Our display club flies electric aircraft in exhibition halls and wants a hoverbike: a manned multirotor that one pilot sits astride. Between shows we teach on it and repair it in our own plain workshop.

1. We need two craft a year.
2. It carries one pilot of up to 80 kg, who steers with the hands alone. The seat must bear 1,000 N and the footrest 400 N.
3. It hovers for six minutes on one charge.
4. Full lift is at least 1.4 times the flying weight. After any one fault in a motor, its electronics, a lead or a battery, it stays up and lands under control.
5. It fits within 3.5 m long, 2.7 m wide and 1.0 m high, turning blades included, to suit our store.
6. Ready to fly, without the pilot, it weighs 100 kg, so that four people can lift it.
7. No circuit on board exceeds 60 V DC, even fully charged.
8. Batteries come out without tools and are charged away from the craft. None weighs over 5 kg.
9. In the riding position, the pilot's legs cannot touch a blade at either side.
10. The pilot can cut all drive power with one movement that relies on no software. A key prevents use by others.
11. It flies in dry halls over flat floors and survives an upright landing at 2 g.
12. We can repair the frame from ordinary stock with a saw, a drill and a welding set.
13. The pilot sees the state of the batteries. An action camera films the pilot from behind.

The maker is a light-engineering firm with machining, sheet-metal, welding, woodworking, composite and printing shops. It has regular suppliers of castings, mouldings, forgings, springs, coatings and electronics.

# The design

## What has to be lifted

The pilot is 80 kg. Six minutes of hover needs roughly 36 kg of batteries, and frame, drives and wiring bring the flying mass to an estimated 201 kg, or 1,972 N. The brief's 1.4 times asks for 2,760 N of lift. The fault case asks for enough rotors that losing one or two leaves both lift and control.

## Sixteen rotors in eight stations

A hull wide enough for a pilot between batteries takes about 0.9 m of the 2.7 m width. That leaves about 0.9 m a side, which rules out a few large rotors beside the pilot. Four rotors would also lose control with the first failure.

I take 28 inch propellers, 711 mm across. At 5,150 rpm one gives an estimated 225 N in clean air and 155 N in the wash of another.

- Eight single rotors give 8 × 225 = 1,800 N, which at 1.4 times would lift only 131 kg.
- Six coaxial pairs, even 10 kg lighter, need 191 × 9.81 / 6 / 42.7 = 7.3 N m a motor in hover. The motor is rated at 6.4 N m.
- Eight pairs give 8 × 380 = 3,040 N.

Two stations stand ahead of the hull and three down each side. Neighbours along a side are 850 mm apart, so their tips clear by 139 mm. The centre of thrust falls at x = 764 mm behind the front posts. Saddle and batteries stand at x = 815, which puts the loaded craft's balance about 32 mm behind the thrust.

## Blades between two layers of tube

Both motors of a pair could sit on one arm, one above and one below. That arm would carry 380 N at 425 mm from the rail's face: 161 N m on a 30 × 30 × 2 tube of 1,960 mm³, or 82 MPa at the weld. I allow 65 MPa there; away from welds 6061-T6 yields at about 240.

So I use two layers 250 mm apart, with the motors facing each other. An upper arm then sees 225 × 425 / 1,960 = 49 MPa at the weld. The blade planes lie 80 mm apart, inside the frame. Posts and diagonals join the layers into a deep truss along the hull.

The tube is 6061-T6 aluminium. Steel of the same section would weigh 2.9 times as much, and a carbon frame could not be repaired with a saw and a welding set. Tubes are sawn, drilled in a jig and TIG welded. Holes whose mates span two tubes are drilled after welding. At two craft a year nothing justifies dies or moulds.

## Direct drive at each propeller

Level hover needs 1,972 / 8 = 247 N a pair. A pair gives 42.7 N for each N m on its motors, so the mean is 5.8 N m. The offset balance makes that 5.5 at the nose and 6.1 at the tail. The motor gives 0.08 N m an ampere: 6.4 N m at 80 A, and 8.9 N m at its 111 A peak. On paper direct drive therefore suffices, without a gearbox; the tail motors' heat over a six-minute hover is to be measured.

Stators, magnet rings and propellers are bought. Base and bell are turned and milled from aluminium, with each part's critical seats cut in one chucking. Two 6902 bearings share one bore. The one near the bell sits between two circlips and takes thrust both ways, because the upper motor is pushed toward its base and the lower one pulled away. The other floats under a wave spring. Torque passes from the bell through four M4 screws into the propeller, so the shaft carries none.

## Power under 60 V, and what a fault costs

Fourteen lithium cells give 52 V nominal and 14 × 4.2 = 58.8 V charged. Hover takes 16 × 5.8 N m × 435 rad/s = 40 kW at the shafts, or about 47 kW from the batteries at 85% efficiency. Eight packs of 14 Ah hold 5.8 kWh.

Each pack feeds two motors on opposite sides that turn opposite ways, so a dead pack upsets the craft little. At worst it takes two upper rotors and leaves 3,040 − 450 = 2,590 N, 1.3 times the weight before trim. Hover then needs about 6.8 N m a motor, above the rating, so the pilot must land at once.

The flight computer has two independent lanes, each with its own bus to all sixteen controllers. The contactor coils are fed through the stop button and through no processor. The key starts the two 12 V converters.

## Packs that lift out beside the pilot

Four packs stand in a box each side of the saddle. Each has a handle and drops onto a blind-mate dock; the lid has four thumb screws. Fuses and contactors lie in a basement below, with every terminal facing up. The boxes are 1.5 mm 5052 sheet, laser cut, bent and spot welded. Phenolic partitions part the packs, and the open vents are in the floor.

## Seat, hands and feet

A bought saddle stands on two bent bridges over two 50 × 30 × 2 bearers. Power leads run beneath it, and a sheet cover guards them between the pilot's legs. Two sprung Hall sticks, the displays, the stop button and the key share one 5 mm console plate. Polycarbonate panels close the hull's sides; the blade tips pass 67 mm outside them.

The skids are 25 mm tube, bent at a 250 mm radius. A bar of 20 × 20 × 3 mm tube between them takes the feet.

## Leads

Three 4.5 mm phase leads a motor run inside the tubes and through grommets to a keyed plug. The controllers sit inside the hull, out of the wash, so each has two fans. Power leads run in two columns through printed guides on the centre spine. Bus leads are clipped along the rails.

## Assembly and service

The lattice is welded in a flat jig with its motor plates. Skids, panels and caps follow, then controllers and bench-built motors. Battery boxes come next, then guides, cover, seat, computer and console. A motor comes off with four screws, once its contacts are released from the plug and drawn back through the tube. Rotation is checked with the propellers removed.

## Check against the brief

- **Two a year:** met; the frame and sheet parts need simple jigs but no dies or moulds.
- **Pilot and seat:** two hand sticks do all the steering. The bearers are met on paper; the saddle's bridges have still to be worked out, and need a proof load. In a 2 g landing the front bearer sees about 600 N × 248 mm + 216 N × 100 mm = 170 N m. On free ends that is 71 MPa at its bolt holes, away from welds. This also covers 1,000 N at rest.
- **Footrest, 400 N:** the bar is met on paper; the whole is to be tested. With ends held and one foot a third of the way along, the bar sees 400 × 825 × 4 / 27 / 1,013 = 48 MPa beside the nearer weld. A round tube of 22 × 2 mm would reach about 85 there, over my 65. On free ends the bar sees 400 × 825 / 4 / 1,013 = 81 MPa at its middle, away from welds, and its vent hole is at mid-height. The struts hold its ends; how far that bends them is to be worked out with the new skids.
- **Six minutes:** met by calculation as drawn; 4.7 of 5.8 kWh is used. What the guards and skid braces add is to be worked out. To be confirmed in flight.
- **Lift:** not shown. Without the mesh, front panel and skid braces asked for below, it is 1.54 times the weight by calculation, or 8.9 / 6.1 = 1.46 when the tail motors must also hold it level. That is only 4% over the 1.4, on an estimated thrust. A pair's thrust must be measured, and the sum redone with those parts. The tail motors hover only 5% below their rating.
- **One fault:** 1.3 times the weight remains before trim; control to be tested, and so is the motors' heat above their rating.
- **Size:** met, 3.17 × 2.44 × 0.83 m of the 3.5 × 2.7 × 1.0 m allowed.
- **100 kg:** missed, at an estimated 121 kg. With the packs lifted out it is 85 kg; mesh, front panel and skid braces come on top. Will the club lift it that way, at upwards of 21 kg a person?
- **60 V:** met at 58.8 V fully charged. That leaves 1.2 V, so voltage peaks when the rotors slow on full packs are to be measured.
- **Batteries:** met, 4.5 kg each against 5 kg, and no tools; the socket that fits the dock also fits the charger, away from the craft.
- **Legs:** the panels cover both blade planes at the sides. How far a knee bends the 2 mm sheet is to be tested. Guarding hands is missed: over the top nothing stops them, and the front has only bars. A mesh over the upper rotors and a front panel must keep hands out. Their cost in lift has to be worked out, and so has the panel's way round the nose controllers, which stand 7 mm proud of the front bars.
- **Stop and key:** met by the circuit. The contactors are rated for 150 A continuously; that they also open safely at the 220 A peak is to be tested.
- **2 g landing:** missed with sideways drift, and to be tested without. A strut takes only 65 × 460 / 340 = 88 N sideways, so the craft must touch down without drift; the computer limits the last metre to 0.3 m/s. Pilots do drift, so diagonals must brace the skids sideways, sized for friction at 2 g.
- **Frame at peak thrust:** missed on paper, and to be tested. At the upper nose rails' lead holes, 17 mm from a weld, 225 × 400 / 1,275 gives 71 MPa with the braces ignored, over my 65. I would proof-load there first. The upper arms see 78 MPa at their inner lead holes, 30 mm from a weld, and the tail one 81 on the left, where a camera hole lies opposite. All these holes and their leads must move to mid-height on the tubes' sides: 225 × 440 / 1,916 = 52 MPa, or about 60 beside that camera hole. How the leads then pass the bus leads beside the controllers has to be worked out.
- **Repair:** met for the lattice tubes, missed for the skids; the motor plates come laser cut, a skid needs a tube bender, and its struts and foot bar a tube notcher. Plates can also be sawn and drilled; skids and struts must become square tube with sawn mitres, the knee welds worked out for 2 g.
- **Displays and camera:** met; the camera stands on the tail, facing forward and tilted 10° up. The top of the pilot's head is about 0.7 m above the lens and 1.2 m ahead, or 30° up, so a camera tilted down would cut it off.

## Open blades and weak skids hold it back

The model that follows doesn't have the blade guards, the square skids and their braces or the moved lead holes yet. These, the thrust still to be measured and the club's answer on weight hold up its release.

design.py (build123d, millimetres) builds the pieces and their assembly, and ends with product, the parts list, where each made piece names the folder of its shop programs. Its other words: bodies: what moves as one, the first standing still; joins: how the copies of a body hold; joints: a tree, each at 0 in the pose drawn; holds_by: the pair that keeps a setting, or hand, or load; stops: copies that meet at the end of a range; cables: drawn only; order: each copy with the way it comes from, and how far; show: about six seconds of the product at work; carries: the load of its use; yearly: how many are made in a year; spec: the ratings, loads, sizes and flows of such a product; drives: what moves each axis; tools: tool points with their payload; balances: it walks, flies, swims or balances. Part 1 of 3:

FILE: design.py
"""Single-seat electric hoverbike: eight coaxial pairs of rotors between two layers of welded tube."""

import math

from build123d import *


# x runs from the front posts to the tail; the pilot's left is -y. Layer 0 is the lower one, layer 1 the upper.
SIDES, LAYERS = (-1, 1), (0, 1)
ON_BASE = (Align.CENTER, Align.CENTER, Align.MIN)
HANGING = (Align.CENTER, Align.CENTER, Align.MAX)
UP, DOWN = (0, 0, 1), (0, 0, -1)
CLEAR = {3: 3.4, 4: 4.5, 5: 5.5, 6: 6.6, 8: 8.5}
VENT = 3  # in each hollow that welds close
RIVET_D, RIVET_HOLE, RIVET_HEAD, RIVET_GRIP, RIVET_BULB = 4.8, 4.9, (9.5, 1.5), 4, (6.5, 4)  # ISO 15977 blind rivets
RIVNUT_D, RIVNUT_H, RIVNUT_THREAD = 6, 10, 6  # flush M4 rivet nuts
CLINCH_HOLE, CLINCH_SHANK, CLINCH_BODY = 5.4, 0.9, (7.9, 2)  # M4 clinch nuts

# Lattice
TUBE, TUBE_R = 30, 2
WALL, BEARER_W = 2, 50
FACE = TUBE / 2
RAIL_Y, SIDE_Y = 425, 865
RAIL_Z = (360, 610)
ARM_Z = tuple(z + TUBE for z in RAIL_Z)  # the cross arms lie on the rails
MID_Z = sum(RAIL_Z) / 2
DECK_Z = RAIL_Z[0] + FACE
NOSE_X, FIRST_ARM_X, ARM_PITCH = -440, 315, 850
ARM_X = tuple(FIRST_ARM_X + k * ARM_PITCH for k in range(3))
FRAME_X = (0, *ARM_X)
TAIL_X = ARM_X[-1] + FACE
OVERHANG = 45  # tube beyond a rotor's axis
TIE_LENGTH = ARM_PITCH - TUBE
POST_LENGTH = RAIL_Z[1] - ARM_Z[0] - TUBE
FRONT_POST_LENGTH = RAIL_Z[1] - RAIL_Z[0] - TUBE
BRACE, BRACE_ANGLE, BRACE_Y = 25, 31, 805
BRACE_START = Vector(ARM_X[0] - FACE - (BRACE_Y - RAIL_Y - FACE) / math.tan(math.radians(BRACE_ANGLE)), RAIL_Y + FACE, 0)
BRACE_END = Vector(ARM_X[0] - FACE, BRACE_Y, TUBE)
BRACE_LENGTH = (BRACE_END - BRACE_START).length
DIAGONAL_ANGLE, DIAGONAL_GAP = 32, 32  # behind the side panels; from a post's face to a diagonal's end
DIAGONAL_RISE = RAIL_Z[1] - RAIL_Z[0] - TUBE
DIAGONAL_LENGTH = DIAGONAL_RISE / math.sin(math.radians(DIAGONAL_ANGLE))
CAP_HEAD, CAP_PLUG = 4, 12
LEAD_HOLE, LEAD_BORE, MOTOR_LEAD_X, ESC_LEAD_Y, NOSE_LEAD_X, NOSE_LEAD_ANGLE = 16, 13, 62, 372, -40, 55  # ways of the phase leads
GROMMET_LIP, GROMMET_RIM = 1.5, 2.5

# Side panels
PANEL_T, PANEL_R, PANEL_SEAM, PANEL_NOTCH, PANEL_DROP = 2, 3, 3, 5, 3
PANEL_HOLE, PANEL_BOLT_HOLE = 6.5, 19  # the sheet grows 0.7 each way from its middle in 30 K
PANEL_Z = (RAIL_Z[0] - FACE, RAIL_Z[1] + FACE - PANEL_DROP)
PANEL_X = ((0, ARM_X[1] - PANEL_SEAM / 2), (ARM_X[1] + PANEL_SEAM / 2, TAIL_X))
RIVET_ROWS = ((35, 122, 10), (1200, 128, 7))  # first x, pitch and count, for the front and the rear panel
RAIL_RIVET_X = [first + pitch * k for first, pitch, count in RIVET_ROWS for k in range(count)]
POST_RIVETS = [(x, z) for x in (-9, 9) for z in (50, 145)]  # from the middle of a post's foot
FRONT_POST_RIVETS = [(9, FRONT_POST_LENGTH * k / 4) for k in (1, 2, 3)]

# Skids
SKID_D, SKID_WALL, SKID_BEND, SKID_ANGLE, SKID_END_X = 25, 2, 250, 46, (50, 2010)
STRUT_D, STRUT_X, FOOT_BAR, FOOT_BAR_X = 18, (545, 1425), 20, 516
STRUT_WALL, FOOT_BAR_WALL = 3, 3
BRACKET_LEGS, BRACKET_T, BRACKET_LENGTH = (35, 30), 5, 70  # extruded angle
BRACKET_X = (60, *STRUT_X, TAIL_X - BRACKET_LENGTH / 2)
SKID_RISE = RAIL_Z[0] - FACE - BRACKET_T - SKID_D / 2
SKID_HALF = (SKID_END_X[1] - SKID_END_X[0]) / 2
SKID_RUN = SKID_HALF - SKID_RISE / math.tan(math.radians(SKID_ANGLE))
SKID_LEG = SKID_RISE / math.sin(math.radians(SKID_ANGLE)) + SKID_D / 2 + SKID_WALL  # before its end is mitred

# Motor: a 24-slot, 28-pole outrunner; z runs from its mounting face
PLATE_SIDE, PLATE_T, PLATE_R, PLATE_EYE, PLATE_WAIST, MOUNT_SQUARE = 66, 4, 9, 20, 46, 48
MOTOR_D, BASE_D, FLANGE_T = 92, 90, 9
BEARING_BORE, BEARING_D, BEARING_W, BEARING_SPLIT = 15, 28, 7, (19.2, 19.6)  # 6902-2Z
BEARING_Z, BEARING_FLOAT = (7, 35), 0.4  # the first floats under a wave spring; the second lies between two circlips and takes the thrust
HOUSING_D, JOURNAL_D = BEARING_D + 0.02, BEARING_BORE + 0.005  # H7 and k5
CIRCLIP_T, CIRCLIP_BORE, CIRCLIP_GAP, GROOVE_D, GROOVE_W, GROOVE_RIM = 1.2, 23.6, 6, 29.4, 1.3, 2.2  # DIN 472
LIP_Z, SPACER_Z, JOURNAL_TOP = BEARING_Z[0] - BEARING_FLOAT, BEARING_Z[0] + BEARING_W, BEARING_Z[1] + BEARING_W
CIRCLIP_Z, GROOVE_Z = ((BEARING_Z[1] - width, JOURNAL_TOP) for width in (CIRCLIP_T, GROOVE_W))
BOSS_TOP = JOURNAL_TOP + GROOVE_W + GROOVE_RIM
WAVE_D, WAVE_BORE, WAVE_FITTED, WAVE_FREE = 27, 24, CIRCLIP_Z[0] - SPACER_Z, 28
BEARING_SHOULDER_D, STATOR_SHOULDER_D = 25, 42
STATOR_D, STATOR_BORE, YOKE_D, STACK_Z, SLOTS, TOOTH_W, SHOE = 80, 36, 52, (16, 39), 24, 3.4, (1.7, 8.4)
COIL_R, COIL_W, COIL_HEAD = (27, 37.5), 6.6, 4
LEAD_BLOCK_X, LEAD_BLOCK_W, LEAD_NOTCH_W = 40, 12, 14
RING_Z, RING_BORE, POLES, MAGNET_W, AIR_GAP = (15, 43), 87, 28, 7.5, 0.5
BOND = 0.06  # play on a bonded seat's diameter
BELL_SKIRT_Z, BELL_ROOM_D, BELL_WEB_Z, BELL_RIM_Z, BELL_CROWN_D, BELL_COVE = 40, 80, (47, 52), 46, 76, 2
HUB_D, HUB_Z = 40, 59
SEAT_D, SEAT_PRESS, HEAD_D, HEAD_T, SPIGOT_D, SPIGOT_H = 18, 0.04, 22, 3, 10, 10
RETAINER_D, RETAINER_T, RETAINER_THREAD, RETAINER_DEPTH = 19, 2.5, 6, 13
SPACER_D, SPACER_BORE = 18, 15.2
BELL_WINDOWS, BELL_WINDOW_R, BELL_SPOKE = 8, (23, 36), 5
BASE_WINDOW_R, BASE_SPOKE, WINDOW_CORNER = (24, 40), 15, 3.5
LEAD_IN, HEAD_PLAY, SPIGOT_PLAY = 0.5, 0.2, 0.04

# Propeller, 28 x 15 inch: bore 10, four M4 on a 30 circle
PROP_HUB_D, PROP_HUB_T, PROP_CIRCLE, CLAMP_T = 44, 14, 30, 3
BLADE = [(12, 32, 11, 0), (26, 36, 11, 2), (45, 43, 10, 14), (70, 57, 8.5, 27), (105, 70, 7, 30), (150, 73, 6, 22), (210, 66, 5, 16),
         (270, 54, 4, 12.5), (320, 39, 3, 10.5), (345, 26, 2.2, 10), (355.5, 12, 1.5, 10)]  # radius, chord, thickness, angle
PEAK_THRUST = (155, 225)  # N at 5,150 rpm and 8.9 N m at most; the lower rotor works in the upper one's wash
BLADE_HEADING = (-55, -15)
LOWER_SPIN = (1, -1, -1, 1)  # left side, nose to tail; the right side and the upper layer turn the other way

# Speed controllers, on the cross tubes inside the hull; their x points outboard
ESC_Y, ESC_SIZE, ESC_SCREWS, DRIVER_HOLE = 280, (96, 44, 24), 60, 9  # screwed from inside the tube, through a hole in its far wall
ESC_FINS, FIN_PITCH, FIN_T, FIN_H, FAN_SIZE, FAN_BORE, FAN_HUB, FAN_BLADES = 9, 5, 1.5, 12, (40, 40, 10), 38, 18, 7
ESC_PORT_H, ESC_DC_X, ESC_CAN_X, CAN_SOCKET = 14, 10, 17.5, (4, 5, 11)
PLUG_H, PLUG_BODY, PLUG_TONGUE, PLUG_KEY, PLUG_GRIP = 12, (22, 26, 18), (10, 22, 14), 4, 0.04  # the motor's plug
TAPPED_DEPTH = 8  # of the M4 holes in bought units

# Battery boxes: the packs drop in from above, over a basement with their switchgear; y points outboard and z runs from the underside
BOX_X, BOX_Y = 815, 310  # packs and pilot balance the craft on its centre of thrust
PACK_SIZE, PACK_R, PACK_CHAMFER, PACK_PITCH, PACK_Z = (91, 168, 160), 4, 2, 96, 58
HANDLE_POCKET, HANDLE_BAR, BURST_DISC = (64, 110, 36), (18, 10), (30, 1)
PACK_X = [(k - 1.5) * PACK_PITCH for k in range(4)]
PARTITION_X = [x + PACK_PITCH / 2 for x in PACK_X[:-1]]
BEARER_X = (BOX_X - PACK_PITCH, BOX_X + PACK_PITCH)
FLOOR_PAD, LID_PAD, LID_PAD_Y, LID_SQUEEZE, PAD_R = (80, 11, 2), (376, 12, 8), 72, 2.5, 3
BOX_T, BOX_W, BOX_INSIDE, BOX_FLANGE = 1.5, 177, 382, 18
BOX_H, BOX_LENGTH, BOX_WALL_Y = PACK_Z + PACK_SIZE[2] + LID_PAD[2] - LID_SQUEEZE, BOX_INSIDE + 2 * BOX_FLANGE, BOX_W / 2 - BOX_T
BOX_WALL_H, LID_SKIRT, SHEET_CORNER = 160, 72, 6  # the lid's skirts lap over the side walls
BOX_BOLT_Y = (-55, 55)
LID_SCREW_X, LID_SCREW_Y, THUMB_COLLAR, THUMB_HEAD, THUMB_LENGTH = 202, 65, (8, 6), (16, 3.5), 12  # DIN 464
LID_SCREWS = [(x * LID_SCREW_X, y * LID_SCREW_Y) for x in SIDES for y in SIDES]
CRADLE_LEG, CRADLE_SLOT, CRADLE_Z = 16, 9, PACK_Z - FLOOR_PAD[2] - BOX_T
PARTITION_T, PARTITION_PLAY, PARTITION_NOTCH, PARTITION_R = 2, 0.5, (22, 13), 2.5
BOX_VENT, BOX_VENT_X = (50, 8), 19  # in the floor, beside each fuse holder
TERMINAL_H, TERMINAL_D, TERMINAL_DEPTH, BAR_W, BAR_T = 38, 12, 13, 14, 2  # every terminal faces up, at one height above the floor
LUG_PALM, LUG_BARREL, LUG_REACH, LUG_AXIS = (12, 18), (8.6, 16), 24, 4.5  # 16 mm2, M6
OUTLET_Z, OUTLET = BOX_T + TERMINAL_H + LUG_AXIS, (68, 16)
RED_X, BLACK_X, SIGNAL_X = 7, 26, 16  # leads, from the middle of a pack
DOCK_Y, DOCK_BASE, DOCK_COLUMN, DOCK_NOSE, DOCK_PLAY = 59, (66, 22), 36, (32, 18, 20), 0.5
FUSE_Y, FUSE_HOLDER, FUSE_PITCH, FUSE_BLADE, FUSE_BODY, FUSE_SCREWS = 17, (26, 58), 30, (12, 42, 1), (12, 14, 6), 40  # MIDI
CONTACTOR_Y, CONTACTOR_D, CONTACTOR_H, CONTACTOR_POLES, FOOT_SCREWS = -36, 44, 34, 20, 28
CONVERTER_SIZE, CONVERTER_Z, CONVERTER_SCREWS, TAP_Z, TAP_HOLE = (84, 40, 20), 46, 60, 14, 6  # outside the rear end
SLEEVE_D, SLEEVE_WALL, SLEEVE_HOLE = 12, 1.5, 12.2  # crush sleeves round the through bolts

# Saddle
BRIDGE_T, BRIDGE_R, BRIDGE_H, BRIDGE_TOP_Y, BRIDGE_FOOT_Y, BRIDGE_BOLT_Y, SADDLE_SCREW_Y = 6, 8, 113, 80, (135, 180), 162, 55
SADDLE = [(-225, 70, 36), (-200, 112, 46), (-130, 165, 50), (-50, 245, 47), (30, 284, 48), (100, 286, 60), (145, 255, 80), (170, 190, 70)]  # x, width, height
BELT_T, BELT_W, BELT_Y, BELT_H = 2, 48, 150, 188

# Avionics, on a tray between the bearers
TRAY_T, TRAY_W, TRAY_SIDE, TRAY_GAP, TRAY_SCREW_Y = 2, 244, (136, 30), 4, 60
TRAY_Z = DECK_Z - TUBE
RANGE_X, RANGE_DROP, RANGE_SIZE, RANGE_SCREWS, RANGE_LENS = -50, 64, (36, 22, 26), 22, (12, 2)  # the range finder hangs under the tray's left side
MOUNT_D, MOUNT_H, MOUNT_THREAD = 15, 15, 5  # four of 2 N/mm under 0.3 kg ring at 26 Hz; the rotors turn at 70 Hz
MOUNTS = [(x, y) for x in (-40, 40) for y in (-106, 106)]
BOARD_SIZE, BOARD_R, BOARD_LIFT, BOARD_HOLE = (110, 180, 1.6), 3, 7, 3.2
BOARD_SCREWS = [(x, y) for x in (-50, 50) for y in (-85, 85)]
CASE_SIZE, CASE_WALL, CASE_BOSS, CASE_EAR_T, CASE_LEDGE, CASE_DRAIN = (118, 188, 12.5), 2.5, 8, 4, 4, 4
LID_POST_H, HOOD_SIZE, CASE_SKIRT, CASE_PLAY = 4.4, (72, 140, 7.5), (1.5, 5), 0.5
CASE_LID_Z = BOARD_LIFT + BOARD_SIZE[2] + LID_POST_H
INSERT_D, INSERT_H, INSERT_HOLE_H, LID_POST_D = 4, 4, 5.5, 7  # M3 heat-set inserts
CASE_Z = TRAY_Z + MOUNT_H
BOARD_TOP = CASE_Z + BOARD_LIFT + BOARD_SIZE[2]
HEADER_X, HEADER_Y, LANES, RANGE_PLUG_Y, BOX_PLUG_X, COIL_PLUG_X = 47, 82, (16, 34), -56, 8, (-36, -22, 22, 36)  # plugs on the board
PLUG_SLOT_W, PLUG_SLOT_END, PLUG_SLOT_R = 12, (10, 6), 1.5  # room for Molex Nano-Fit plugs and their latches

# Controls
CONSOLE_Y, CONSOLE_X, CONSOLE_T, CONSOLE_R, CONSOLE_SCREW_X = 192, (48, 200), 5, 8, (75, 180)
CONSOLE_Z, STALK_BEND, DISPLAY_HOLE = ARM_Z[1] + FACE, 8, 3.6
STICK_X, STICK_Y, STICK_RANGE = 125, 138, 20
STICK_BODY, STICK_SCREWS, STICK_TURRET, STICK_PIVOT, STEM_D, STEM_H = (62, 62, 55), 50, (44, 20), 12, 10, 105
GIMBAL_D, GIMBAL_BORE, TRUNNION_D = 38, 26, 6
GRIP_Z, GRIP_SCREW_Z = 48, 75  # above the pivot
GRIP_BORE, GRIP_SCREW_X, GRIP_COUNTERBORE = 10.3, 11, (8, 20)
GRIP = [(0, 0, 44, 40), (6, 0, 36, 32), (18, 0, 33, 29), (42, 1, 39, 33), (66, 0, 35, 30), (84, -1, 37, 32), (96, -2, 37, 32), (102, -2, 26, 22)]  # z, x, length, width
DISPLAY_SIZE, DISPLAY_Y, DISPLAY_Z, DISPLAY_SCREW_H, DISPLAY_SCREWS, STALK_W = (28, 72, 68), 52, 765, 10, 14, 32
STOP_X, KEY_X, SWITCH_D, SWITCH_HOLE, SWITCH_DEPTH, TURRET_HOLE = 100, 162, 22, 22.3, 38, 45

# Camera on the tail
CAMERA_Y, CAMERA_SCREWS, CAMERA_HINGE_Z, CAMERA_LEAN, CAMERA_SIZE, CAMERA_NECK = -348, 42, 58, -10, 38, 26  # it leans back, to show the pilot's head
FORK_W, FORK_GAP, FORK_R, FORK_DEPTH, FORK_ROOT, LEVER_LEAN = 18, 6, 11, 19, (28, 30), 40
CAMERA_FOOT_W, CAMERA_FOOT_T, CAMERA_FOOT_R = 58, 6, 6
FORK_PLAY, NUT_BOSS_D, NUT_BOSS_H = 0.3, 15, 3

# Harness
DC_D, PHASE_D, SIGNAL_D, THIN_D = 8, 4.5, 4, 2.6
PHASE_BUNDLE, PHASE_H, PHASE_DEPTH = ((-2.4, -1.4), (2.4, -1.4), (0, 2.8)), 11, 18  # three leads in a triangle, over and in a tube
TRUNK_Y, TRUNK_Z, TRUNK_PITCH, SIGNAL_Z = 5, ARM_Z[0] + FACE + ESC_PORT_H, 8.2, 409
GUIDE_X, GUIDE_SCREWS = (160, 370, 550, 1080, 1430, 1780), 32
GUIDE_FOOT, GUIDE_FOOT_T, GUIDE_T, GUIDE_RIM, GUIDE_CROWN, GUIDE_PLAY, GUIDE_PILOT = (46, 28, 4), 6, 12, 6, 15, 1.5, (3.3, 13)
COVER_X, COVER_T, COVER_DROP, COVER_PLAY = (340, 585), 1.5, 14, 0.5  # over the leads between the pilot's legs
CLIP_X, CLIP_W, CLIP_T, CLIP_REACH, BUS_PITCH = (160, 480, 680, 950, 1370, 1590, 1810), 12, 1, 21.5, 5  # P-clips of the twin bus leads
TIE_Y, STRAP_Y = 155, 205
BEND_RATIO = 3.05  # a lead's bend radius, in diameters
FEED_Y, BRANCH_Y, RISER_Y, RISER_X = (165, 55), (50, 140), (58, 92), 36  # corners of the power leads
BUS_TAIL_Y, BUS_STEP_X, LINK_Y, LINK_X, LINK_Z = (80, 130), (40, 110), 213, 22, (30, 60)  # corners of the bus leads
BUS_RAIL_Y = RAIL_Y - FACE - CLIP_T - SIGNAL_D / 2
COIL_Z, COIL_RISE_Y, CHAIN_Z, TAP_X, SUPPLY_X, SUPPLY_Y, SUPPLY_Z = 24, (-66, -77), 10, 28, 228, 112, 402  # corners of the leads in and behind a box
SLOPE_Y, GATHER_Y, GATHER_Z, RANGE_LOOP = (190, 150), 105, 393, (15, 60, 45)  # corners of the leads from the boxes and the range finder
CONSOLE_LEAD_X, CONSOLE_DROP, DISPLAY_LEAD_X, DISPLAY_LINK_Y, LOOP_DROP, POLE_Y = 294, 12, 100, 28, (16, 28), 5  # corners of the leads under the console


# Helpers

def square_tube(size=TUBE, x=0, width=None, wall=WALL):
    """Section of a square tube, or a wider one, that runs along x."""
    with BuildSketch(Plane.YZ.offset(x)) as section:
        RectangleRounded(width or size, size, TUBE_R)
        Rectangle((width or size) - 2 * wall, size - 2 * wall, mode=Mode.SUBTRACT)
    return section.sketch


def annulus(outer, inner, plane=Plane.XY):
    with BuildSketch(plane) as section:
        Circle(outer / 2)
        Circle(inner / 2, mode=Mode.SUBTRACT)
    return section.sketch


def half_section(points):
    """Outline of a turned piece, from (diameter, z) pairs."""
    with BuildSketch(Plane.XZ) as section:
        Polygon(*[(d / 2, z) for d, z in points], align=None)
    return section.sketch


def folded(plane, corners, thickness, radius):
    """Section of a bent strip, from the corners of its middle line and its inside radius."""
    with BuildSketch(plane) as section:
        with BuildLine():
            FilletPolyline(*corners, radius=radius + thickness / 2)
        trace(line_width=thickness)
    return section.sketch


def windows(radii, spoke, count):
    """Round-cornered windows between the spokes of a wheel."""
    with BuildSketch() as section:
        Circle(radii[1])
        Circle(radii[0], mode=Mode.SUBTRACT)
        with PolarLocations(radii[1] / 2, count, start_angle=180 / count):
            Rectangle(radii[1] + 1, spoke, mode=Mode.SUBTRACT)
        fillet(section.vertices(), WINDOW_CORNER)
    return section.sketch


def drill(holes):
    """Holes as (mouth, direction, diameter, depth), in the piece that is being built."""
    for mouth, way, d, depth in holes:
        with Locations(Plane(mouth, z_dir=way)):
            Cylinder(d / 2, depth, align=ON_BASE, mode=Mode.SUBTRACT)


def top_hole(x, d):
    return (x, 0, FACE), DOWN, d, 2 * WALL


def side_hole(x, side, d):
    return (x, side * FACE, 0), (0, -side, 0), d, 2 * WALL


def square(pitch):
    return [(x * pitch / 2, y * pitch / 2) for x in SIDES for y in SIDES]


def at(origin, z=UP, x=None):
    return Plane(origin, x_dir=x, z_dir=z).location


# Lattice: every tube runs along its own x, with the face that carries motors toward +z

def bottom_hole(x, d):
    return (x, 0, -FACE), UP, d, 2 * WALL


def rail_holes(hand, layer):
    """hand is the side that the panel lies on. A lower rail also takes the skid's bolts."""
    bolts = [hole for x in BRACKET_X for hole in (side_hole(x, hand, CLEAR[8]), side_hole(x, -hand, SLEEVE_HOLE))]
    return [*(side_hole(x, hand, RIVET_HOLE) for x in RAIL_RIVET_X), *(side_hole(x, -hand, RIVET_HOLE) for x in CLIP_X), *([] if layer else bolts)]


RAIL_LEAD_HOLES = [top_hole(x, LEAD_HOLE) for x in (NOSE_X + MOTOR_LEAD_X, NOSE_LEAD_X)]
ESC_SCREW_Y = [s * ESC_Y + e * ESC_SCREWS / 2 for s in SIDES for e in SIDES]
ESC_HOLES = [hole for y in ESC_SCREW_Y for hole in (top_hole(y, CLEAR[4]), bottom_hole(y, DRIVER_HOLE))]
ARM_HOLES = ESC_HOLES + [top_hole(s * y, LEAD_HOLE) for s in SIDES for y in (ESC_LEAD_Y, SIDE_Y - MOTOR_LEAD_X)]
CAMERA_HOLES = [bottom_hole(CAMERA_Y + s * CAMERA_SCREWS / 2, RIVNUT_D) for s in SIDES]
BEARER_BOLT_Y = [s * y for s in SIDES for y in (BRIDGE_BOLT_Y, *(BOX_Y + y for y in BOX_BOLT_Y))]
BEARER_HOLES = [hole for y in BEARER_BOLT_Y for hole in (top_hole(y, SLEEVE_HOLE), bottom_hole(y, CLEAR[8]))] + [bottom_hole(s * TRAY_SCREW_Y, RIVNUT_D) for s in SIDES]
GUIDE_HOLES = {end: [top_hole(x + s * GUIDE_SCREWS / 2, RIVNUT_D) for x in GUIDE_X for s in SIDES if end * (x - BOX_X) > 0] for end in SIDES}
BRACE_VENT, DIAGONAL_VENT = ([((length / 2, 0, -BRACE / 2), UP, VENT, 2 * WALL)] for length in (BRACE_LENGTH, DIAGONAL_LENGTH))

# Square-cut tubes: start, end, holes, and the holes that are drilled in the welded frame because their mates span two tubes
TUBES = {
    "lower_left_rail": (NOSE_X - OVERHANG, TAIL_X, RAIL_LEAD_HOLES, rail_holes(-1, 0)),
    "lower_right_rail": (NOSE_X - OVERHANG, TAIL_X, RAIL_LEAD_HOLES, rail_holes(1, 0)),
    "upper_left_rail": (NOSE_X - OVERHANG, TAIL_X, RAIL_LEAD_HOLES, rail_holes(1, 1)),
    "upper_right_rail": (NOSE_X - OVERHANG, TAIL_X, RAIL_LEAD_HOLES, rail_holes(-1, 1)),
    "cross_arm": (-SIDE_Y - OVERHANG, SIDE_Y + OVERHANG, ARM_HOLES, []),
    "tail_arm": (-SIDE_Y - OVERHANG, SIDE_Y + OVERHANG, ARM_HOLES + CAMERA_HOLES, []),
    "tie": (-TIE_LENGTH / 2, TIE_LENGTH / 2, [bottom_hole(0, VENT)], []),
    "front_bar": (FACE - RAIL_Y, RAIL_Y - FACE, ESC_HOLES, []),
    "bearer": (FACE - RAIL_Y, RAIL_Y - FACE, [bottom_hole(0, VENT)], BEARER_HOLES),
    "front_spine": (FACE, BEARER_X[0] - BEARER_W / 2, GUIDE_HOLES[-1], []),
    "rear_spine": (BEARER_X[1] + BEARER_W / 2, TAIL_X, GUIDE_HOLES[1], []),
    "post": (0, POST_LENGTH, [bottom_hole(POST_LENGTH / 2, VENT)], [((z, x, FACE), DOWN, RIVET_HOLE, 2 * WALL) for x, z in POST_RIVETS]),
    "front_post": (0, FRONT_POST_LENGTH, [top_hole(FRONT_POST_LENGTH / 2, VENT)], [((z, FACE, x), (0, -1, 0), RIVET_HOLE, 2 * WALL) for x, z in FRONT_POST_RIVETS]),
    "console_tube": (-FACE, ARM_X[0] - FACE, [], [top_hole(x, RIVNUT_D) for x in CONSOLE_SCREW_X]),
}


def lattice_tube(name, width=TUBE):
    start, end, holes, later = TUBES[name]
    with BuildPart() as tube:
        extrude(square_tube(x=start, width=width), end - start, dir=(1, 0, 0))
        drill(holes + later)
    return tube.part


def make_lower_left_rail():
    return lattice_tube("lower_left_rail")


def make_lower_right_rail():
    return lattice_tube("lower_right_rail")


def make_upper_left_rail():
    return lattice_tube("upper_left_rail")


def make_upper_right_rail():
    return lattice_tube("upper_right_rail")


def make_cross_arm():
    return lattice_tube("cross_arm")


def make_tail_arm():
    return lattice_tube("tail_arm")


def make_tie():
    return lattice_tube("tie")


def make_front_bar():
    return lattice_tube("front_bar")


def make_bearer():
    return lattice_tube("bearer", BEARER_W)


def make_front_spine():
    return lattice_tube("front_spine")


def make_rear_spine():
    return lattice_tube("rear_spine")


def make_post():
    return lattice_tube("post")


def make_front_post():
    return lattice_tube("front_post")


def make_console_tube():
    return lattice_tube("console_tube")


def brace_plane(side, layer=0):
    """A brace climbs from the rail's level to the cross arm's."""
    start, end = (Vector(p.X, side * p.Y, p.Z + RAIL_Z[layer]) for p in (BRACE_START, BRACE_END))
    along = (end - start).normalized()
    return Plane(start, x_dir=along, z_dir=along.cross(Vector(UP).cross(along)))


def brace_cuts(side):
    """Normals of its two mitres, toward the metal: against the rail, and against the arm."""
    plane = brace_plane(side)
    return [Vector(*(Vector(n).dot(axis) for axis in (plane.x_dir, plane.y_dir, plane.z_dir))) for n in ((0, side, 0), (-1, 0, 0))]


def brace(side):
    with BuildPart() as tube:
        extrude(square_tube(BRACE, -2 * BRACE), BRACE_LENGTH + 4 * BRACE, dir=(1, 0, 0))
        for x, normal in zip((0, BRACE_LENGTH), brace_cuts(side)):
            split(bisect_by=Plane((x, 0, 0), z_dir=normal), keep=Keep.TOP)
        drill(BRACE_VENT)
    return tube.part


def make_left_brace():
    return brace(-1)


def make_right_brace():
    return brace(1)


def make_diagonal():
    """It climbs from one rail to the other; both mitres are parallel."""
    slope = math.radians(DIAGONAL_ANGLE)
    with BuildPart() as tube:
        extrude(square_tube(BRACE, -2 * BRACE), DIAGONAL_LENGTH + 4 * BRACE, dir=(1, 0, 0))
        for x, keep in ((0, Keep.TOP), (DIAGONAL_LENGTH, Keep.BOTTOM)):
            split(bisect_by=Plane((x, 0, 0), z_dir=(math.sin(slope), 0, math.cos(slope))), keep=keep)
        drill(DIAGONAL_VENT)
    return tube.part


def make_motor_plate():
    """Waisted on both sides of its tube, under the motor's cooling windows."""
    with BuildPart() as plate:
        with BuildSketch():
            RectangleRounded(PLATE_SIDE, PLATE_SIDE, PLATE_R)
            with GridLocations(0, PLATE_SIDE, 1, 2):
                RectangleRounded(TUBE, PLATE_SIDE - PLATE_WAIST, WINDOW_CORNER, mode=Mode.SUBTRACT)
            Circle(PLATE_EYE / 2, mode=Mode.SUBTRACT)
            with Locations(*square(MOUNT_SQUARE)):
                Circle(CLEAR[5] / 2, mode=Mode.SUBTRACT)
        extrude(amount=PLATE_T)
    return plate.part


def make_tube_cap():
    with BuildPart() as cap:
        with BuildSketch():
            RectangleRounded(TUBE, TUBE, TUBE_R)
        extrude(amount=CAP_HEAD)
        chamfer(cap.edges().group_by(Axis.Z)[-1], 1)
        Box(TUBE - 2 * WALL, TUBE - 2 * WALL, CAP_PLUG, align=HANGING)
        Box(TUBE - 4 * WALL, TUBE - 4 * WALL, CAP_PLUG, align=HANGING, mode=Mode.SUBTRACT)
    return cap.part


def grommet(length, width, sheet):
    """For a hole or slot in a sheet that lies under z = 0."""
    with BuildPart() as ring:
        for grow, top, height, mode in ((2 * GROMMET_RIM, GROMMET_LIP, GROMMET_LIP, Mode.ADD), (0, 0, sheet, Mode.ADD), (2 * GROMMET_RIM, -sheet, GROMMET_LIP, Mode.ADD),
                                        (LEAD_BORE - LEAD_HOLE, GROMMET_LIP, sheet + 2 * GROMMET_LIP, Mode.SUBTRACT)):
            with BuildSketch(Plane.XY.offset(top)):
                SlotOverall(length + grow, width + grow) if length > width else Circle((width + grow) / 2)
            extrude(amount=-height, mode=mode)
    return ring.part


def make_lead_grommet():
    return grommet(LEAD_HOLE, LEAD_HOLE, WALL)


def make_crush_sleeve():
    with BuildPart() as sleeve:
        extrude(annulus(SLEEVE_D, SLEEVE_D - 2 * SLEEVE_WALL), TUBE - WALL)
    return sleeve.part


# Side panels: their y is the height above the floor

PANEL_RIVETS = [*((x, z) for x in RAIL_RIVET_X for z in RAIL_Z), *((arm + x, ARM_Z[0] + FACE + z) for arm in ARM_X for x, z in POST_RIVETS),
                *((x, DECK_Z + z) for x, z in FRONT_POST_RIVETS)]


def panel(start, end):
    with BuildPart() as sheet:
        with BuildSketch() as outline:
            with Locations((start, PANEL_Z[0])):
                Rectangle(end - start, PANEL_Z[1] - PANEL_Z[0], align=Align.MIN)
            with Locations(*[(x, ARM_Z[0] + FACE + PANEL_NOTCH) for x in ARM_X]):
                Rectangle(TUBE + 2 * PANEL_NOTCH, 3 * TUBE, align=(Align.CENTER, Align.MAX), mode=Mode.SUBTRACT)
            fillet(outline.vertices(), PANEL_R)
            with Locations(*[p for p in PANEL_RIVETS if start < p[0] < end]):
                Circle(PANEL_HOLE / 2, mode=Mode.SUBTRACT)
            with Locations(*[(x, RAIL_Z[0]) for x in BRACKET_X if start < x < end]):
                Circle(PANEL_BOLT_HOLE / 2, mode=Mode.SUBTRACT)
        extrude(amount=PANEL_T)
    return sheet.part


def make_front_panel():
    return panel(*PANEL_X[0])


def make_rear_panel():
    return panel(*PANEL_X[1])


# Skids

SKID_VENT = [((0, -SKID_D / 2, 0), (0, 1, 0), VENT, 2 * SKID_WALL)]
STRUT_VENT = [((STRUT_D / 2, 0, 2 * SKID_D), (-1, 0, 0), VENT, 2 * STRUT_WALL)]
FOOT_BAR_VENT = [((0, 0, -FOOT_BAR / 2), UP, VENT, 2 * FOOT_BAR_WALL)]  # in its front face, at mid-height
BRACKET_HOLE = [((0, 0, BRACKET_T + FACE), (0, 1, 0), CLEAR[8], BRACKET_T)]


def make_skid():
    slope = math.radians(SKID_ANGLE)
    ways = [Vector(s * math.cos(slope), 0, math.sin(slope)) for s in SIDES]
    knees = [Vector(s * SKID_RUN, 0, 0) for s in SIDES]
    tips = [knee + way * SKID_LEG for knee, way in zip(knees, ways)]
    with BuildPart() as skid:
        with BuildLine() as middle:
            FilletPolyline(tips[0], *knees, tips[1], radius=SKID_BEND)
        sweep(annulus(SKID_D, SKID_D - 2 * SKID_WALL, Plane(tips[0], z_dir=-ways[0])), middle.wire())
        split(bisect_by=Plane.XY.offset(SKID_RISE), keep=Keep.BOTTOM)
        drill(SKID_VENT)
    return skid.part


def make_skid_strut():
    with BuildPart() as strut:
        extrude(annulus(STRUT_D, STRUT_D - 2 * STRUT_WALL), SKID_RISE)
        Cylinder(SKID_D / 2, 2 * STRUT_D, rotation=(0, 90, 0), mode=Mode.SUBTRACT)
        drill(STRUT_VENT)
    return strut.part


def make_foot_bar():
    with BuildPart() as bar:
        extrude(square_tube(FOOT_BAR, wall=FOOT_BAR_WALL), RAIL_Y, both=True)
        with Locations(*[(s * RAIL_Y, 0) for s in SIDES]):
            Cylinder(SKID_D / 2, 2 * FOOT_BAR, mode=Mode.SUBTRACT)
        drill(FOOT_BAR_VENT)
    return bar.part


def make_skid_bracket():
    """One leg bears under the rail, the other is bolted to its inner face."""
    with BuildPart() as bracket:
        with BuildSketch(Plane.YZ):
            Rectangle(BRACKET_LEGS[0], BRACKET_T, align=Align.MIN)
            Rectangle(BRACKET_T, BRACKET_LEGS[1], align=Align.MIN)
        extrude(amount=BRACKET_LENGTH / 2, both=True)
        drill(BRACKET_HOLE)
    return bracket.part


# Motor

BASE_OUTSIDE = [(STATOR_BORE - BOND - 2 * LEAD_IN, BOSS_TOP), (STATOR_BORE - BOND, BOSS_TOP - LEAD_IN), (STATOR_BORE - BOND, STACK_Z[0]), (STATOR_SHOULDER_D, STACK_Z[0]),
                (STATOR_SHOULDER_D, FLANGE_T), (BASE_D - 2 * LEAD_IN, FLANGE_T), (BASE_D, FLANGE_T - LEAD_IN), (BASE_D, LEAD_IN), (BASE_D - 2 * LEAD_IN, 0)]
BASE_LIP = [(BEARING_SHOULDER_D + 2 * LEAD_IN, 0), (BEARING_SHOULDER_D, LEAD_IN), (BEARING_SHOULDER_D, LIP_Z)]
BASE_BORE = [(HOUSING_D, LIP_Z), (HOUSING_D, BOSS_TOP - LEAD_IN), (BEARING_D + 2 * LEAD_IN, BOSS_TOP)]  # one bore for both bearings


def base_windows():
    """Three cooling windows, and the notch that takes the leads and clocks the stator."""
    with BuildSketch() as cuts:
        add(windows(BASE_WINDOW_R, BASE_SPOKE, 4).faces().sort_by(Axis.X)[:3])
        with Locations((BASE_WINDOW_R[0], 0)):
            RectangleRounded(BASE_D / 3, LEAD_NOTCH_W, WINDOW_CORNER, align=(Align.MIN, Align.CENTER))
    return cuts.sketch


def make_motor_base():
    with BuildPart() as base:
        revolve(half_section(BASE_OUTSIDE + BASE_LIP + BASE_BORE))
        with Locations(*[(0, 0, z) for z in GROOVE_Z]):
            Cylinder(GROOVE_D / 2, GROOVE_W, align=ON_BASE, mode=Mode.SUBTRACT)
        extrude(base_windows(), FLANGE_T, dir=UP, mode=Mode.SUBTRACT)
        drill([((x, y, 0), UP, 5, FLANGE_T) for x, y in square(MOUNT_SQUARE)])
    return base.part


BELL_OUTSIDE = [(RING_BORE - BOND - 2 * LEAD_IN, BELL_SKIRT_Z), (RING_BORE - BOND, BELL_SKIRT_Z + LEAD_IN), (RING_BORE - BOND, RING_Z[1]), (MOTOR_D, RING_Z[1]), (MOTOR_D, BELL_RIM_Z),
                (BELL_CROWN_D, BELL_WEB_Z[1]), (HUB_D, BELL_WEB_Z[1]), (HUB_D, HUB_Z - LEAD_IN), (HUB_D - 2 * LEAD_IN, HUB_Z)]
BELL_INSIDE = [(HEAD_D + HEAD_PLAY, HUB_Z), (HEAD_D + HEAD_PLAY, HUB_Z - HEAD_T), (SEAT_D + 2 * LEAD_IN, HUB_Z - HEAD_T), (SEAT_D, HUB_Z - HEAD_T - LEAD_IN), (SEAT_D, BELL_WEB_Z[0]),
               (BELL_CROWN_D, BELL_WEB_Z[0]), (BELL_ROOM_D, BELL_WEB_Z[0] - BELL_COVE), (BELL_ROOM_D, BELL_SKIRT_Z)]
PROP_SCREWS = square(PROP_CIRCLE / math.sqrt(2))


def bell_windows():
    return windows(BELL_WINDOW_R, BELL_SPOKE, BELL_WINDOWS)


def make_motor_bell():
    # With its shaft and magnet ring it is balanced to G2.5, by putty under the web that is left off
    with BuildPart() as bell:
        revolve(half_section(BELL_OUTSIDE + BELL_INSIDE))
        extrude(bell_windows(), HUB_Z, dir=UP, mode=Mode.SUBTRACT)
        drill([((x, y, HUB_Z), DOWN, 4, HUB_Z) for x, y in PROP_SCREWS])
    return bell.part


SHAFT_END = BEARING_Z[0] + 0.3  # short of the bearing's face, so that the retainer clamps the inner rings
SHAFT_LOWER = [(BEARING_BORE - 2 * LEAD_IN, SHAFT_END), (JOURNAL_D, SHAFT_END + LEAD_IN), (JOURNAL_D, JOURNAL_TOP), (SEAT_D - LEAD_IN, JOURNAL_TOP),
               (SEAT_D + SEAT_PRESS, JOURNAL_TOP + 2 * LEAD_IN), (SEAT_D + SEAT_PRESS, HUB_Z - HEAD_T), (HEAD_D, HUB_Z - HEAD_T)]
SHAFT_UPPER = [(HEAD_D, HUB_Z), (SPIGOT_D - SPIGOT_PLAY, HUB_Z), (SPIGOT_D - SPIGOT_PLAY, HUB_Z + SPIGOT_H - LEAD_IN), (SPIGOT_D - SPIGOT_PLAY - 2 * LEAD_IN, HUB_Z + SPIGOT_H)]
SHAFT_DRILL_DEPTH = RETAINER_DEPTH + 4


def make_motor_shaft():
    with BuildPart() as shaft:
        revolve(half_section([(0, SHAFT_END), *SHAFT_LOWER, *SHAFT_UPPER, (0, HUB_Z + SPIGOT_H)]))
        drill([((0, 0, SHAFT_END), UP, RETAINER_THREAD, RETAINER_DEPTH), ((0, 0, SHAFT_END), UP, RETAINER_THREAD - 1, SHAFT_DRILL_DEPTH)])
    return shaft.part


def make_bearing_spacer():
    with BuildPart() as spacer:
        extrude(annulus(SPACER_D, SPACER_BORE), BEARING_Z[1] - SPACER_Z)
    return spacer.part


def make_shaft_retainer():
    """Takes the thrust to the inner rings, and no torque; its screw is set with thread locker."""
    with BuildPart() as washer:
        extrude(annulus(RETAINER_D, CLEAR[RETAINER_THREAD]), RETAINER_T)
    return washer.part


def make_propeller_clamp():
    with BuildPart() as disc:
        extrude(annulus(HUB_D, SPIGOT_D), CLAMP_T)
        drill([((x, y, 0), UP, CLEAR[4], CLAMP_T) for x, y in PROP_SCREWS])
    return disc.part


def make_bearing_inner_ring():
    with BuildPart() as ring:
        extrude(annulus(BEARING_SPLIT[0], BEARING_BORE), BEARING_W)
    return ring.part


def make_bearing_outer_ring():
    with BuildPart() as ring:
        extrude(annulus(BEARING_D, BEARING_SPLIT[1]), BEARING_W)
    return ring.part


def make_bearing_circlip():
    # Its eyes are left off
    with BuildPart() as clip:
        extrude(annulus(GROOVE_D, CIRCLIP_BORE), CIRCLIP_T)
        Box(GROOVE_D, CIRCLIP_GAP, CIRCLIP_T, align=(Align.MIN, Align.CENTER, Align.MIN), mode=Mode.SUBTRACT)
    return clip.part


def make_preload_spring():
    with BuildPart() as spring:
        extrude(annulus(WAVE_D, WAVE_BORE), WAVE_FITTED)
    return spring.part


def make_stator_stack():
    with BuildPart() as stack:
        with BuildSketch(Plane.XY.offset(STACK_Z[0])):
            Circle(YOKE_D / 2)
            with PolarLocations(STATOR_D / 4, SLOTS):
                Rectangle(STATOR_D / 2, TOOTH_W)
            with PolarLocations(STATOR_D / 2, SLOTS):
                Rectangle(2 * SHOE[0], SHOE[1])
            Circle(STATOR_D / 2, mode=Mode.INTERSECT)
            Circle(STATOR_BORE / 2, mode=Mode.SUBTRACT)
        extrude(amount=STACK_Z[1] - STACK_Z[0])
    return stack.part


def make_stator_winding():
    stack, low = STACK_Z[1] - STACK_Z[0], STACK_Z[0] - COIL_HEAD
    with BuildPart() as coil:
        with BuildSketch(Plane.YZ.offset(COIL_R[0])):
            with Locations((0, sum(STACK_Z) / 2)):
                SlotOverall(stack + 2 * COIL_HEAD, COIL_W, rotation=90)
                Rectangle(TOOTH_W, stack, mode=Mode.SUBTRACT)
        extrude(amount=COIL_R[1] - COIL_R[0])
    with BuildPart() as winding:
        with PolarLocations(0, SLOTS):
            add(coil.part)
        extrude(annulus(2 * COIL_R[0] + 10, 2 * COIL_R[0] + 2, Plane.XY.offset(low - 1.5)), 2.5)
        with Locations((LEAD_BLOCK_X, 0, low + 0.5)):
            Box(LEAD_BLOCK_X - COIL_R[0] - 2, LEAD_BLOCK_W, low - 2, align=(Align.MAX, Align.CENTER, Align.MAX))
    return winding.part


def make_magnet_ring():
    with BuildPart() as ring:
        with BuildSketch(Plane.XY.offset(STACK_Z[0])):
            with PolarLocations(STATOR_D / 2 + AIR_GAP, POLES):
                Rectangle((RING_BORE - STATOR_D) / 2, MAGNET_W, align=(Align.MIN, Align.CENTER))
        extrude(amount=STACK_Z[1] - STACK_Z[0])
        extrude(annulus(MOTOR_D, RING_BORE, Plane.XY.offset(RING_Z[0])), RING_Z[1] - RING_Z[0])
    return ring.part


def aerofoil(radius, chord, thickness, angle, spin):
    """A cambered teardrop, its nose toward the way it turns; the sections at the hub have no camber."""
    camber = 0.035 * chord * min(angle / 6, 1)
    turns = [k * math.pi / 7 for k in range(15)]
    points = [(chord / 2 * math.cos(t), thickness / 2 * math.sin(t) * (1 + 0.35 * math.cos(t)) + camber * math.sin(t) ** 2) for t in turns]
    tilt = math.radians(angle)
    points = [(spin * (u * math.cos(tilt) - v * math.sin(tilt)), u * math.sin(tilt) + v * math.cos(tilt)) for u, v in points]
    with BuildSketch(Plane.YZ.offset(radius)) as section:
        with BuildLine():
            Spline(points[:8])
            Spline(points[7:])
        make_face()
    return section.sketch


def propeller(spin):
    with BuildPart() as blade:
        loft([aerofoil(*row, spin) for row in BLADE])
    with BuildPart() as prop:
        Cylinder(PROP_HUB_D / 2, PROP_HUB_T)
        with PolarLocations(0, 2):
            add(blade.part)
        Hole(SPIGOT_D / 2)
        with Locations(*PROP_SCREWS):
            Hole(CLEAR[4] / 2)
    return prop.part


def make_propeller_ccw():
    return propeller(1)


def make_propeller_cw():
    return propeller(-1)


def plug_tongue(x, grip=0):
    """Section of the motor plug's tongue; two bevelled corners key it."""
    with BuildSketch(Plane.YZ.offset(x)) as section:
        with Locations((0, PLUG_H)):
            Rectangle(*(size + grip for size in PLUG_TONGUE[1:]))
        chamfer(section.vertices().group_by(Axis.Y)[-1], PLUG_KEY)
    return section.sketch


def make_speed_controller():
    """The hull is out of the rotors' wash, so two fans blow through its fins."""
    length, width, height = ESC_SIZE
    with BuildSketch() as fan:
        RectangleRounded(*FAN_SIZE[:2], PAD_R)
        Circle(FAN_BORE / 2, mode=Mode.SUBTRACT)
        Circle(FAN_HUB / 2)
        with PolarLocations((FAN_BORE + FAN_HUB) / 4, FAN_BLADES):
            Rectangle((FAN_BORE - FAN_HUB) / 2 + 1, FIN_T)
    with BuildPart() as esc:
        Box(length, width, height, align=ON_BASE)
        with Locations((0, 0, height)), GridLocations(0, FIN_PITCH, 1, ESC_FINS):
            Box(length, FIN_T, FIN_H, align=ON_BASE)
        with BuildSketch(Plane.XY.offset(height + FIN_H)), GridLocations(length / 2, 0, 2, 1):
            add(fan.sketch)
        extrude(amount=FAN_SIZE[2])
        extrude(plug_tongue(length / 2), PLUG_TONGUE[0], dir=(-1, 0, 0), mode=Mode.SUBTRACT)
        with Locations(*[(end * (length - CAN_SOCKET[0]) / 2, y, ESC_PORT_H) for end, y in ((-1, 0), (1, -ESC_CAN_X), (1, ESC_CAN_X))]):
            Box(*CAN_SOCKET, mode=Mode.SUBTRACT)
        drill([((s * ESC_SCREWS / 2, 0, 0), UP, 4, TAPPED_DEPTH) for s in SIDES])
    return esc.part


def make_phase_plug():
    """The motor's leads come with crimped contacts, which pass the grommets and then click into it."""
    with BuildPart() as plug:
        with Locations((0, 0, PLUG_H)):
            Box(*PLUG_BODY, align=(Align.MIN, Align.CENTER, Align.CENTER))
        fillet(plug.edges().filter_by(Axis.X), PAD_R)
        extrude(plug_tongue(0, PLUG_GRIP), PLUG_TONGUE[0], dir=(-1, 0, 0))
        chamfer(plug.edges().group_by(Axis.X)[0], LEAD_IN)
    return plug.part


# Battery boxes

# A pack's current runs from its dock's tab through the fuse, the link and the contactor; the black leads are bolted on the dock
DOCK_TERMINALS = [(s * BLACK_X, DOCK_Y) for s in SIDES]
FUSE_TERMINALS = [(0, FUSE_Y + s * FUSE_PITCH / 2) for s in SIDES]
CONTACTOR_INLET = (0, CONTACTOR_Y + CONTACTOR_POLES / 2)
CONTACTOR_OUTLETS = [(s * RED_X, CONTACTOR_Y - CONTACTOR_POLES / 2) for s in SIDES]
LUGS = DOCK_TERMINALS + CONTACTOR_OUTLETS
DOCK_FEET, CONTACTOR_FEET = ([(s * FOOT_SCREWS / 2, y) for s in SIDES] for y in (DOCK_Y, CONTACTOR_Y))
FUSE_FEET = [(0, FUSE_Y + s * FUSE_SCREWS / 2) for s in SIDES]
SWITCHGEAR_FEET = DOCK_FEET + FUSE_FEET + CONTACTOR_FEET
TERMINAL_GRIPS = [*((p, BAR_T) for p in (*LUGS, CONTACTOR_INLET)), *((p, BAR_T + FUSE_BLADE[2]) for p in FUSE_TERMINALS)]


def switchgear_holes(feet, terminals):
    """M4 from below, and M6 from above."""
    return [*(((x, y, 0), UP, 4, TAPPED_DEPTH) for x, y in feet), *(((x, y, TERMINAL_H), DOWN, 6, TERMINAL_DEPTH) for x, y in terminals)]


def make_battery_box():
    """Its floor has the only open vents, so a failing pack blows downward."""
    wall, floor = BOX_W / 2 - BOX_T / 2, BOX_T / 2
    with BuildPart() as box:
        extrude(folded(Plane.YZ, [(-wall, BOX_WALL_H), (-wall, floor), (wall, floor), (wall, BOX_WALL_H)], BOX_T, BOX_T), BOX_LENGTH / 2, both=True)
        with BuildSketch(Plane.XZ):
            with Locations(*[(x, OUTLET_Z) for x in PACK_X]):
                SlotOverall(*OUTLET)
        extrude(amount=BOX_W, mode=Mode.SUBTRACT)
        with BuildSketch():
            with Locations(*[(x + s * BOX_VENT_X, FUSE_Y) for x in PACK_X for s in SIDES]):
                SlotOverall(*BOX_VENT, rotation=90)
        extrude(amount=BOX_T, mode=Mode.SUBTRACT)
        drill([((x - BOX_X, y, 0), UP, CLEAR[8], BOX_T) for x in BEARER_X for y in BOX_BOLT_Y])
        drill([((pack + x, y, 0), UP, CLEAR[4], BOX_T) for pack in PACK_X for x, y in SWITCHGEAR_FEET])
    return box.part


def box_end(holes=()):
    """A shallow pan with its flanges outward (+z); x is across the box, y is up. Holes are (across, height in the box, diameter)."""
    width, height, t = BOX_W - 2 * BOX_T, BOX_H - BOX_T, BOX_T
    with BuildPart() as pan:
        for plane, across, along in ((Plane.XZ, width, height), (Plane.YZ, height, width)):
            half = across / 2 - t / 2
            extrude(folded(plane, [(-half, BOX_FLANGE), (-half, t / 2), (half, t / 2), (half, BOX_FLANGE)], t, t), along / 2 - 3 * t, both=True)
        drill([((y, z - t - height / 2, 0), UP, d, t) for y, z, d in holes])
        drill([((y, height / 2, x - BOX_INSIDE / 2), (0, -1, 0), CLINCH_HOLE, t) for x, y in LID_SCREWS[2:]])
    return pan.part


def make_box_end_a():
    """The rear end, which carries the converter."""
    return box_end([(0, TAP_Z, TAP_HOLE), *((s * CONVERTER_SCREWS / 2, CONVERTER_Z, CLEAR[4]) for s in SIDES)])


def make_box_end_b():
    return box_end()


def make_box_lid():
    wall = BOX_W / 2 + 1.5 * BOX_T
    with BuildPart() as lid:
        extrude(folded(Plane.YZ, [(-wall, -LID_SKIRT), (-wall, BOX_T / 2), (wall, BOX_T / 2), (wall, -LID_SKIRT)], BOX_T, BOX_T), BOX_LENGTH / 2, both=True)
        fillet(lid.edges().filter_by(Axis.Y).group_by(Axis.Z)[0], SHEET_CORNER)
        drill([((x, y, 0), UP, CLEAR[4], BOX_T) for x, y in LID_SCREWS])
    return lid.part


def make_box_lid_screw():
    # Its knurl is left off
    (collar_d, collar_h), (head_d, head_h) = THUMB_COLLAR, THUMB_HEAD
    with BuildPart() as thumb_screw:
        revolve(half_section([(0, -THUMB_LENGTH), (4 - 2 * LEAD_IN, -THUMB_LENGTH), (4, LEAD_IN - THUMB_LENGTH), (4, 0), (collar_d, 0), (collar_d, collar_h), (head_d, collar_h),
                              (head_d, collar_h + head_h), (0, collar_h + head_h)]))
    return thumb_screw.part

def make_box_partition():
    """A fire wall between two packs, which drops into the cradles' slots; x is across the box, y is up from its floor."""
    height, shoulder = BOX_H - BOX_T - 2 * PARTITION_PLAY, PACK_Z + PACK_CHAMFER
    with BuildPart() as wall:
        with BuildSketch() as outline:
            Rectangle(2 * (BOX_WALL_Y - CRADLE_LEG + CRADLE_SLOT - 2 * PARTITION_PLAY), height, align=(Align.CENTER, Align.MIN))
            with Locations((0, shoulder)):
                Rectangle(2 * (BOX_WALL_Y - BOX_T - PARTITION_PLAY), height - shoulder, align=(Align.CENTER, Align.MIN))
            with Locations(*[(y, 0) for y in BOX_BOLT_Y]):
                Rectangle(*PARTITION_NOTCH, align=(Align.CENTER, Align.MIN), mode=Mode.SUBTRACT)
            with Locations(*[(s * LID_PAD_Y, height) for s in SIDES]):
                Rectangle(LID_PAD[1] + PARTITION_R, LID_PAD[2], align=(Align.CENTER, Align.MAX), mode=Mode.SUBTRACT)
            fillet(outline.vertices(), PARTITION_R)
        extrude(amount=PARTITION_T)
    return wall.part


def make_pack_cradle():
    """A ledge along a side wall, which lies at y = 0; the packs stand on two of them."""
    t = BOX_T
    with BuildPart() as cradle:
        extrude(folded(Plane.YZ, [(-CRADLE_LEG, t / 2), (-t / 2, t / 2), (-t / 2, CRADLE_LEG)], t, t), BOX_INSIDE / 2 - t, both=True)
        with BuildSketch():
            with Locations(*[(x, -CRADLE_LEG) for x in PARTITION_X]):
                SlotOverall(2 * CRADLE_SLOT, PARTITION_T + PARTITION_PLAY, rotation=90)
        extrude(amount=t, mode=Mode.SUBTRACT)
    return cradle.part


def pad(size):
    with BuildPart() as strip:
        with BuildSketch():
            RectangleRounded(*size[:2], PAD_R)
        extrude(amount=size[2])
    return strip.part


def make_floor_pad():
    return pad(FLOOR_PAD)


def make_lid_pad():
    return pad(LID_PAD)


def make_battery_pack():
    """It is lifted by the bar across its top; its one socket, off centre underneath, mates with the dock or with the charger."""
    with BuildPart() as pack:
        with BuildSketch():
            RectangleRounded(*PACK_SIZE[:2], PACK_R)
        extrude(amount=PACK_SIZE[2])
        chamfer(pack.edges().group_by(Axis.Z)[0], PACK_CHAMFER)
        with BuildSketch(Plane.XY.offset(PACK_SIZE[2])):
            RectangleRounded(*HANDLE_POCKET[:2], PACK_R)
        extrude(amount=-HANDLE_POCKET[2], mode=Mode.SUBTRACT)
        with BuildSketch(Plane.XZ):
            with Locations((0, PACK_SIZE[2] - HANDLE_BAR[1] / 2)):
                RectangleRounded(*HANDLE_BAR, PACK_R)
        extrude(amount=HANDLE_POCKET[1] / 2, both=True)
        with Locations((0, DOCK_Y, 0)):
            Box(*(size + DOCK_PLAY for size in DOCK_NOSE), align=ON_BASE, mode=Mode.SUBTRACT)
        drill([((0, 0, 0), UP, *BURST_DISC)])
    return pack.part


def make_pack_dock():
    """Like the rest of the switchgear, it is drawn from the floor under the middle of its pack."""
    nose_z, tab_y = PACK_Z - BOX_T, FUSE_TERMINALS[1][1]
    with BuildPart() as dock:
        with Locations((0, DOCK_Y, 0)):
            Box(*DOCK_BASE, TERMINAL_H, align=ON_BASE)
            Box(DOCK_COLUMN, DOCK_BASE[1], nose_z - DOCK_PLAY, align=ON_BASE)
            Box(*DOCK_NOSE[:2], nose_z + DOCK_NOSE[2], align=ON_BASE)
        chamfer(dock.edges().group_by(Axis.Z)[-1], PACK_CHAMFER)
        with Locations((0, tab_y - BAR_W / 2, TERMINAL_H)):
            Box(BAR_W, DOCK_Y - tab_y, BAR_T, align=(Align.CENTER, Align.MIN, Align.MIN))
        drill([((0, tab_y, TERMINAL_H), UP, CLEAR[6], BAR_T), *switchgear_holes(DOCK_FEET, DOCK_TERMINALS)])
    return dock.part


def make_fuse_holder():
    with BuildPart() as holder:
        with BuildSketch():
            with Locations((0, FUSE_Y)):
                RectangleRounded(*FUSE_HOLDER, PACK_R)
        extrude(amount=TERMINAL_H)
        drill(switchgear_holes(FUSE_FEET, FUSE_TERMINALS))
    return holder.part


def make_fuse():
    with BuildPart() as fuse:
        Box(*FUSE_BLADE, align=ON_BASE)
        with Locations((0, 0, -FUSE_BLADE[2])):
            Box(*FUSE_BODY, align=ON_BASE)
        with GridLocations(0, FUSE_PITCH, 1, 2):
            Hole(CLEAR[6] / 2)
    return fuse.part


def make_fuse_link():
    with BuildPart() as link:
        with BuildSketch():
            SlotCenterToCenter(FUSE_TERMINALS[0][1] - CONTACTOR_INLET[1], BAR_W, rotation=90)
            with GridLocations(0, FUSE_TERMINALS[0][1] - CONTACTOR_INLET[1], 1, 2):
                Circle(CLEAR[6] / 2, mode=Mode.SUBTRACT)
        extrude(amount=BAR_T)
    return link.part


def make_contactor():
    terminals = [CONTACTOR_INLET, *CONTACTOR_OUTLETS]
    with BuildPart() as contactor:
        with Locations((0, CONTACTOR_Y)):
            Cylinder(CONTACTOR_D / 2, CONTACTOR_H, align=ON_BASE)
        with Locations(*terminals):
            Cylinder(TERMINAL_D / 2, TERMINAL_H, align=ON_BASE)
        drill(switchgear_holes(CONTACTOR_FEET, terminals))
    return contactor.part


def make_cable_lug():
    """Its lead leaves toward -y."""
    with BuildPart() as lug:
        with BuildSketch():
            with Locations((0, (LUG_PALM[0] - LUG_PALM[1]) / 2)):
                RectangleRounded(*LUG_PALM, PAD_R)
            Circle(CLEAR[6] / 2, mode=Mode.SUBTRACT)
        extrude(amount=BAR_T)
        with BuildSketch(Plane.XZ.offset(LUG_REACH)):
            with Locations((0, LUG_AXIS)):
                Circle(LUG_BARREL[0] / 2)
        extrude(amount=-LUG_BARREL[1])
    return lug.part


def make_outlet_grommet():
    """Its membrane is pierced for each lead."""
    ring = grommet(*OUTLET, BOX_T)
    with BuildPart() as seal:
        add(ring)
        with BuildSketch():
            SlotOverall(*OUTLET)
            for places, d in (((RED_X, BLACK_X), DC_D), ((0, SIGNAL_X), THIN_D)):
                with Locations(*{(s * x, 0) for x in places for s in SIDES}):
                    Circle(d / 2, mode=Mode.SUBTRACT)
        extrude(amount=-BOX_T)
    return seal.part


def make_tap_grommet():
    return grommet(TAP_HOLE, TAP_HOLE, BOX_T)
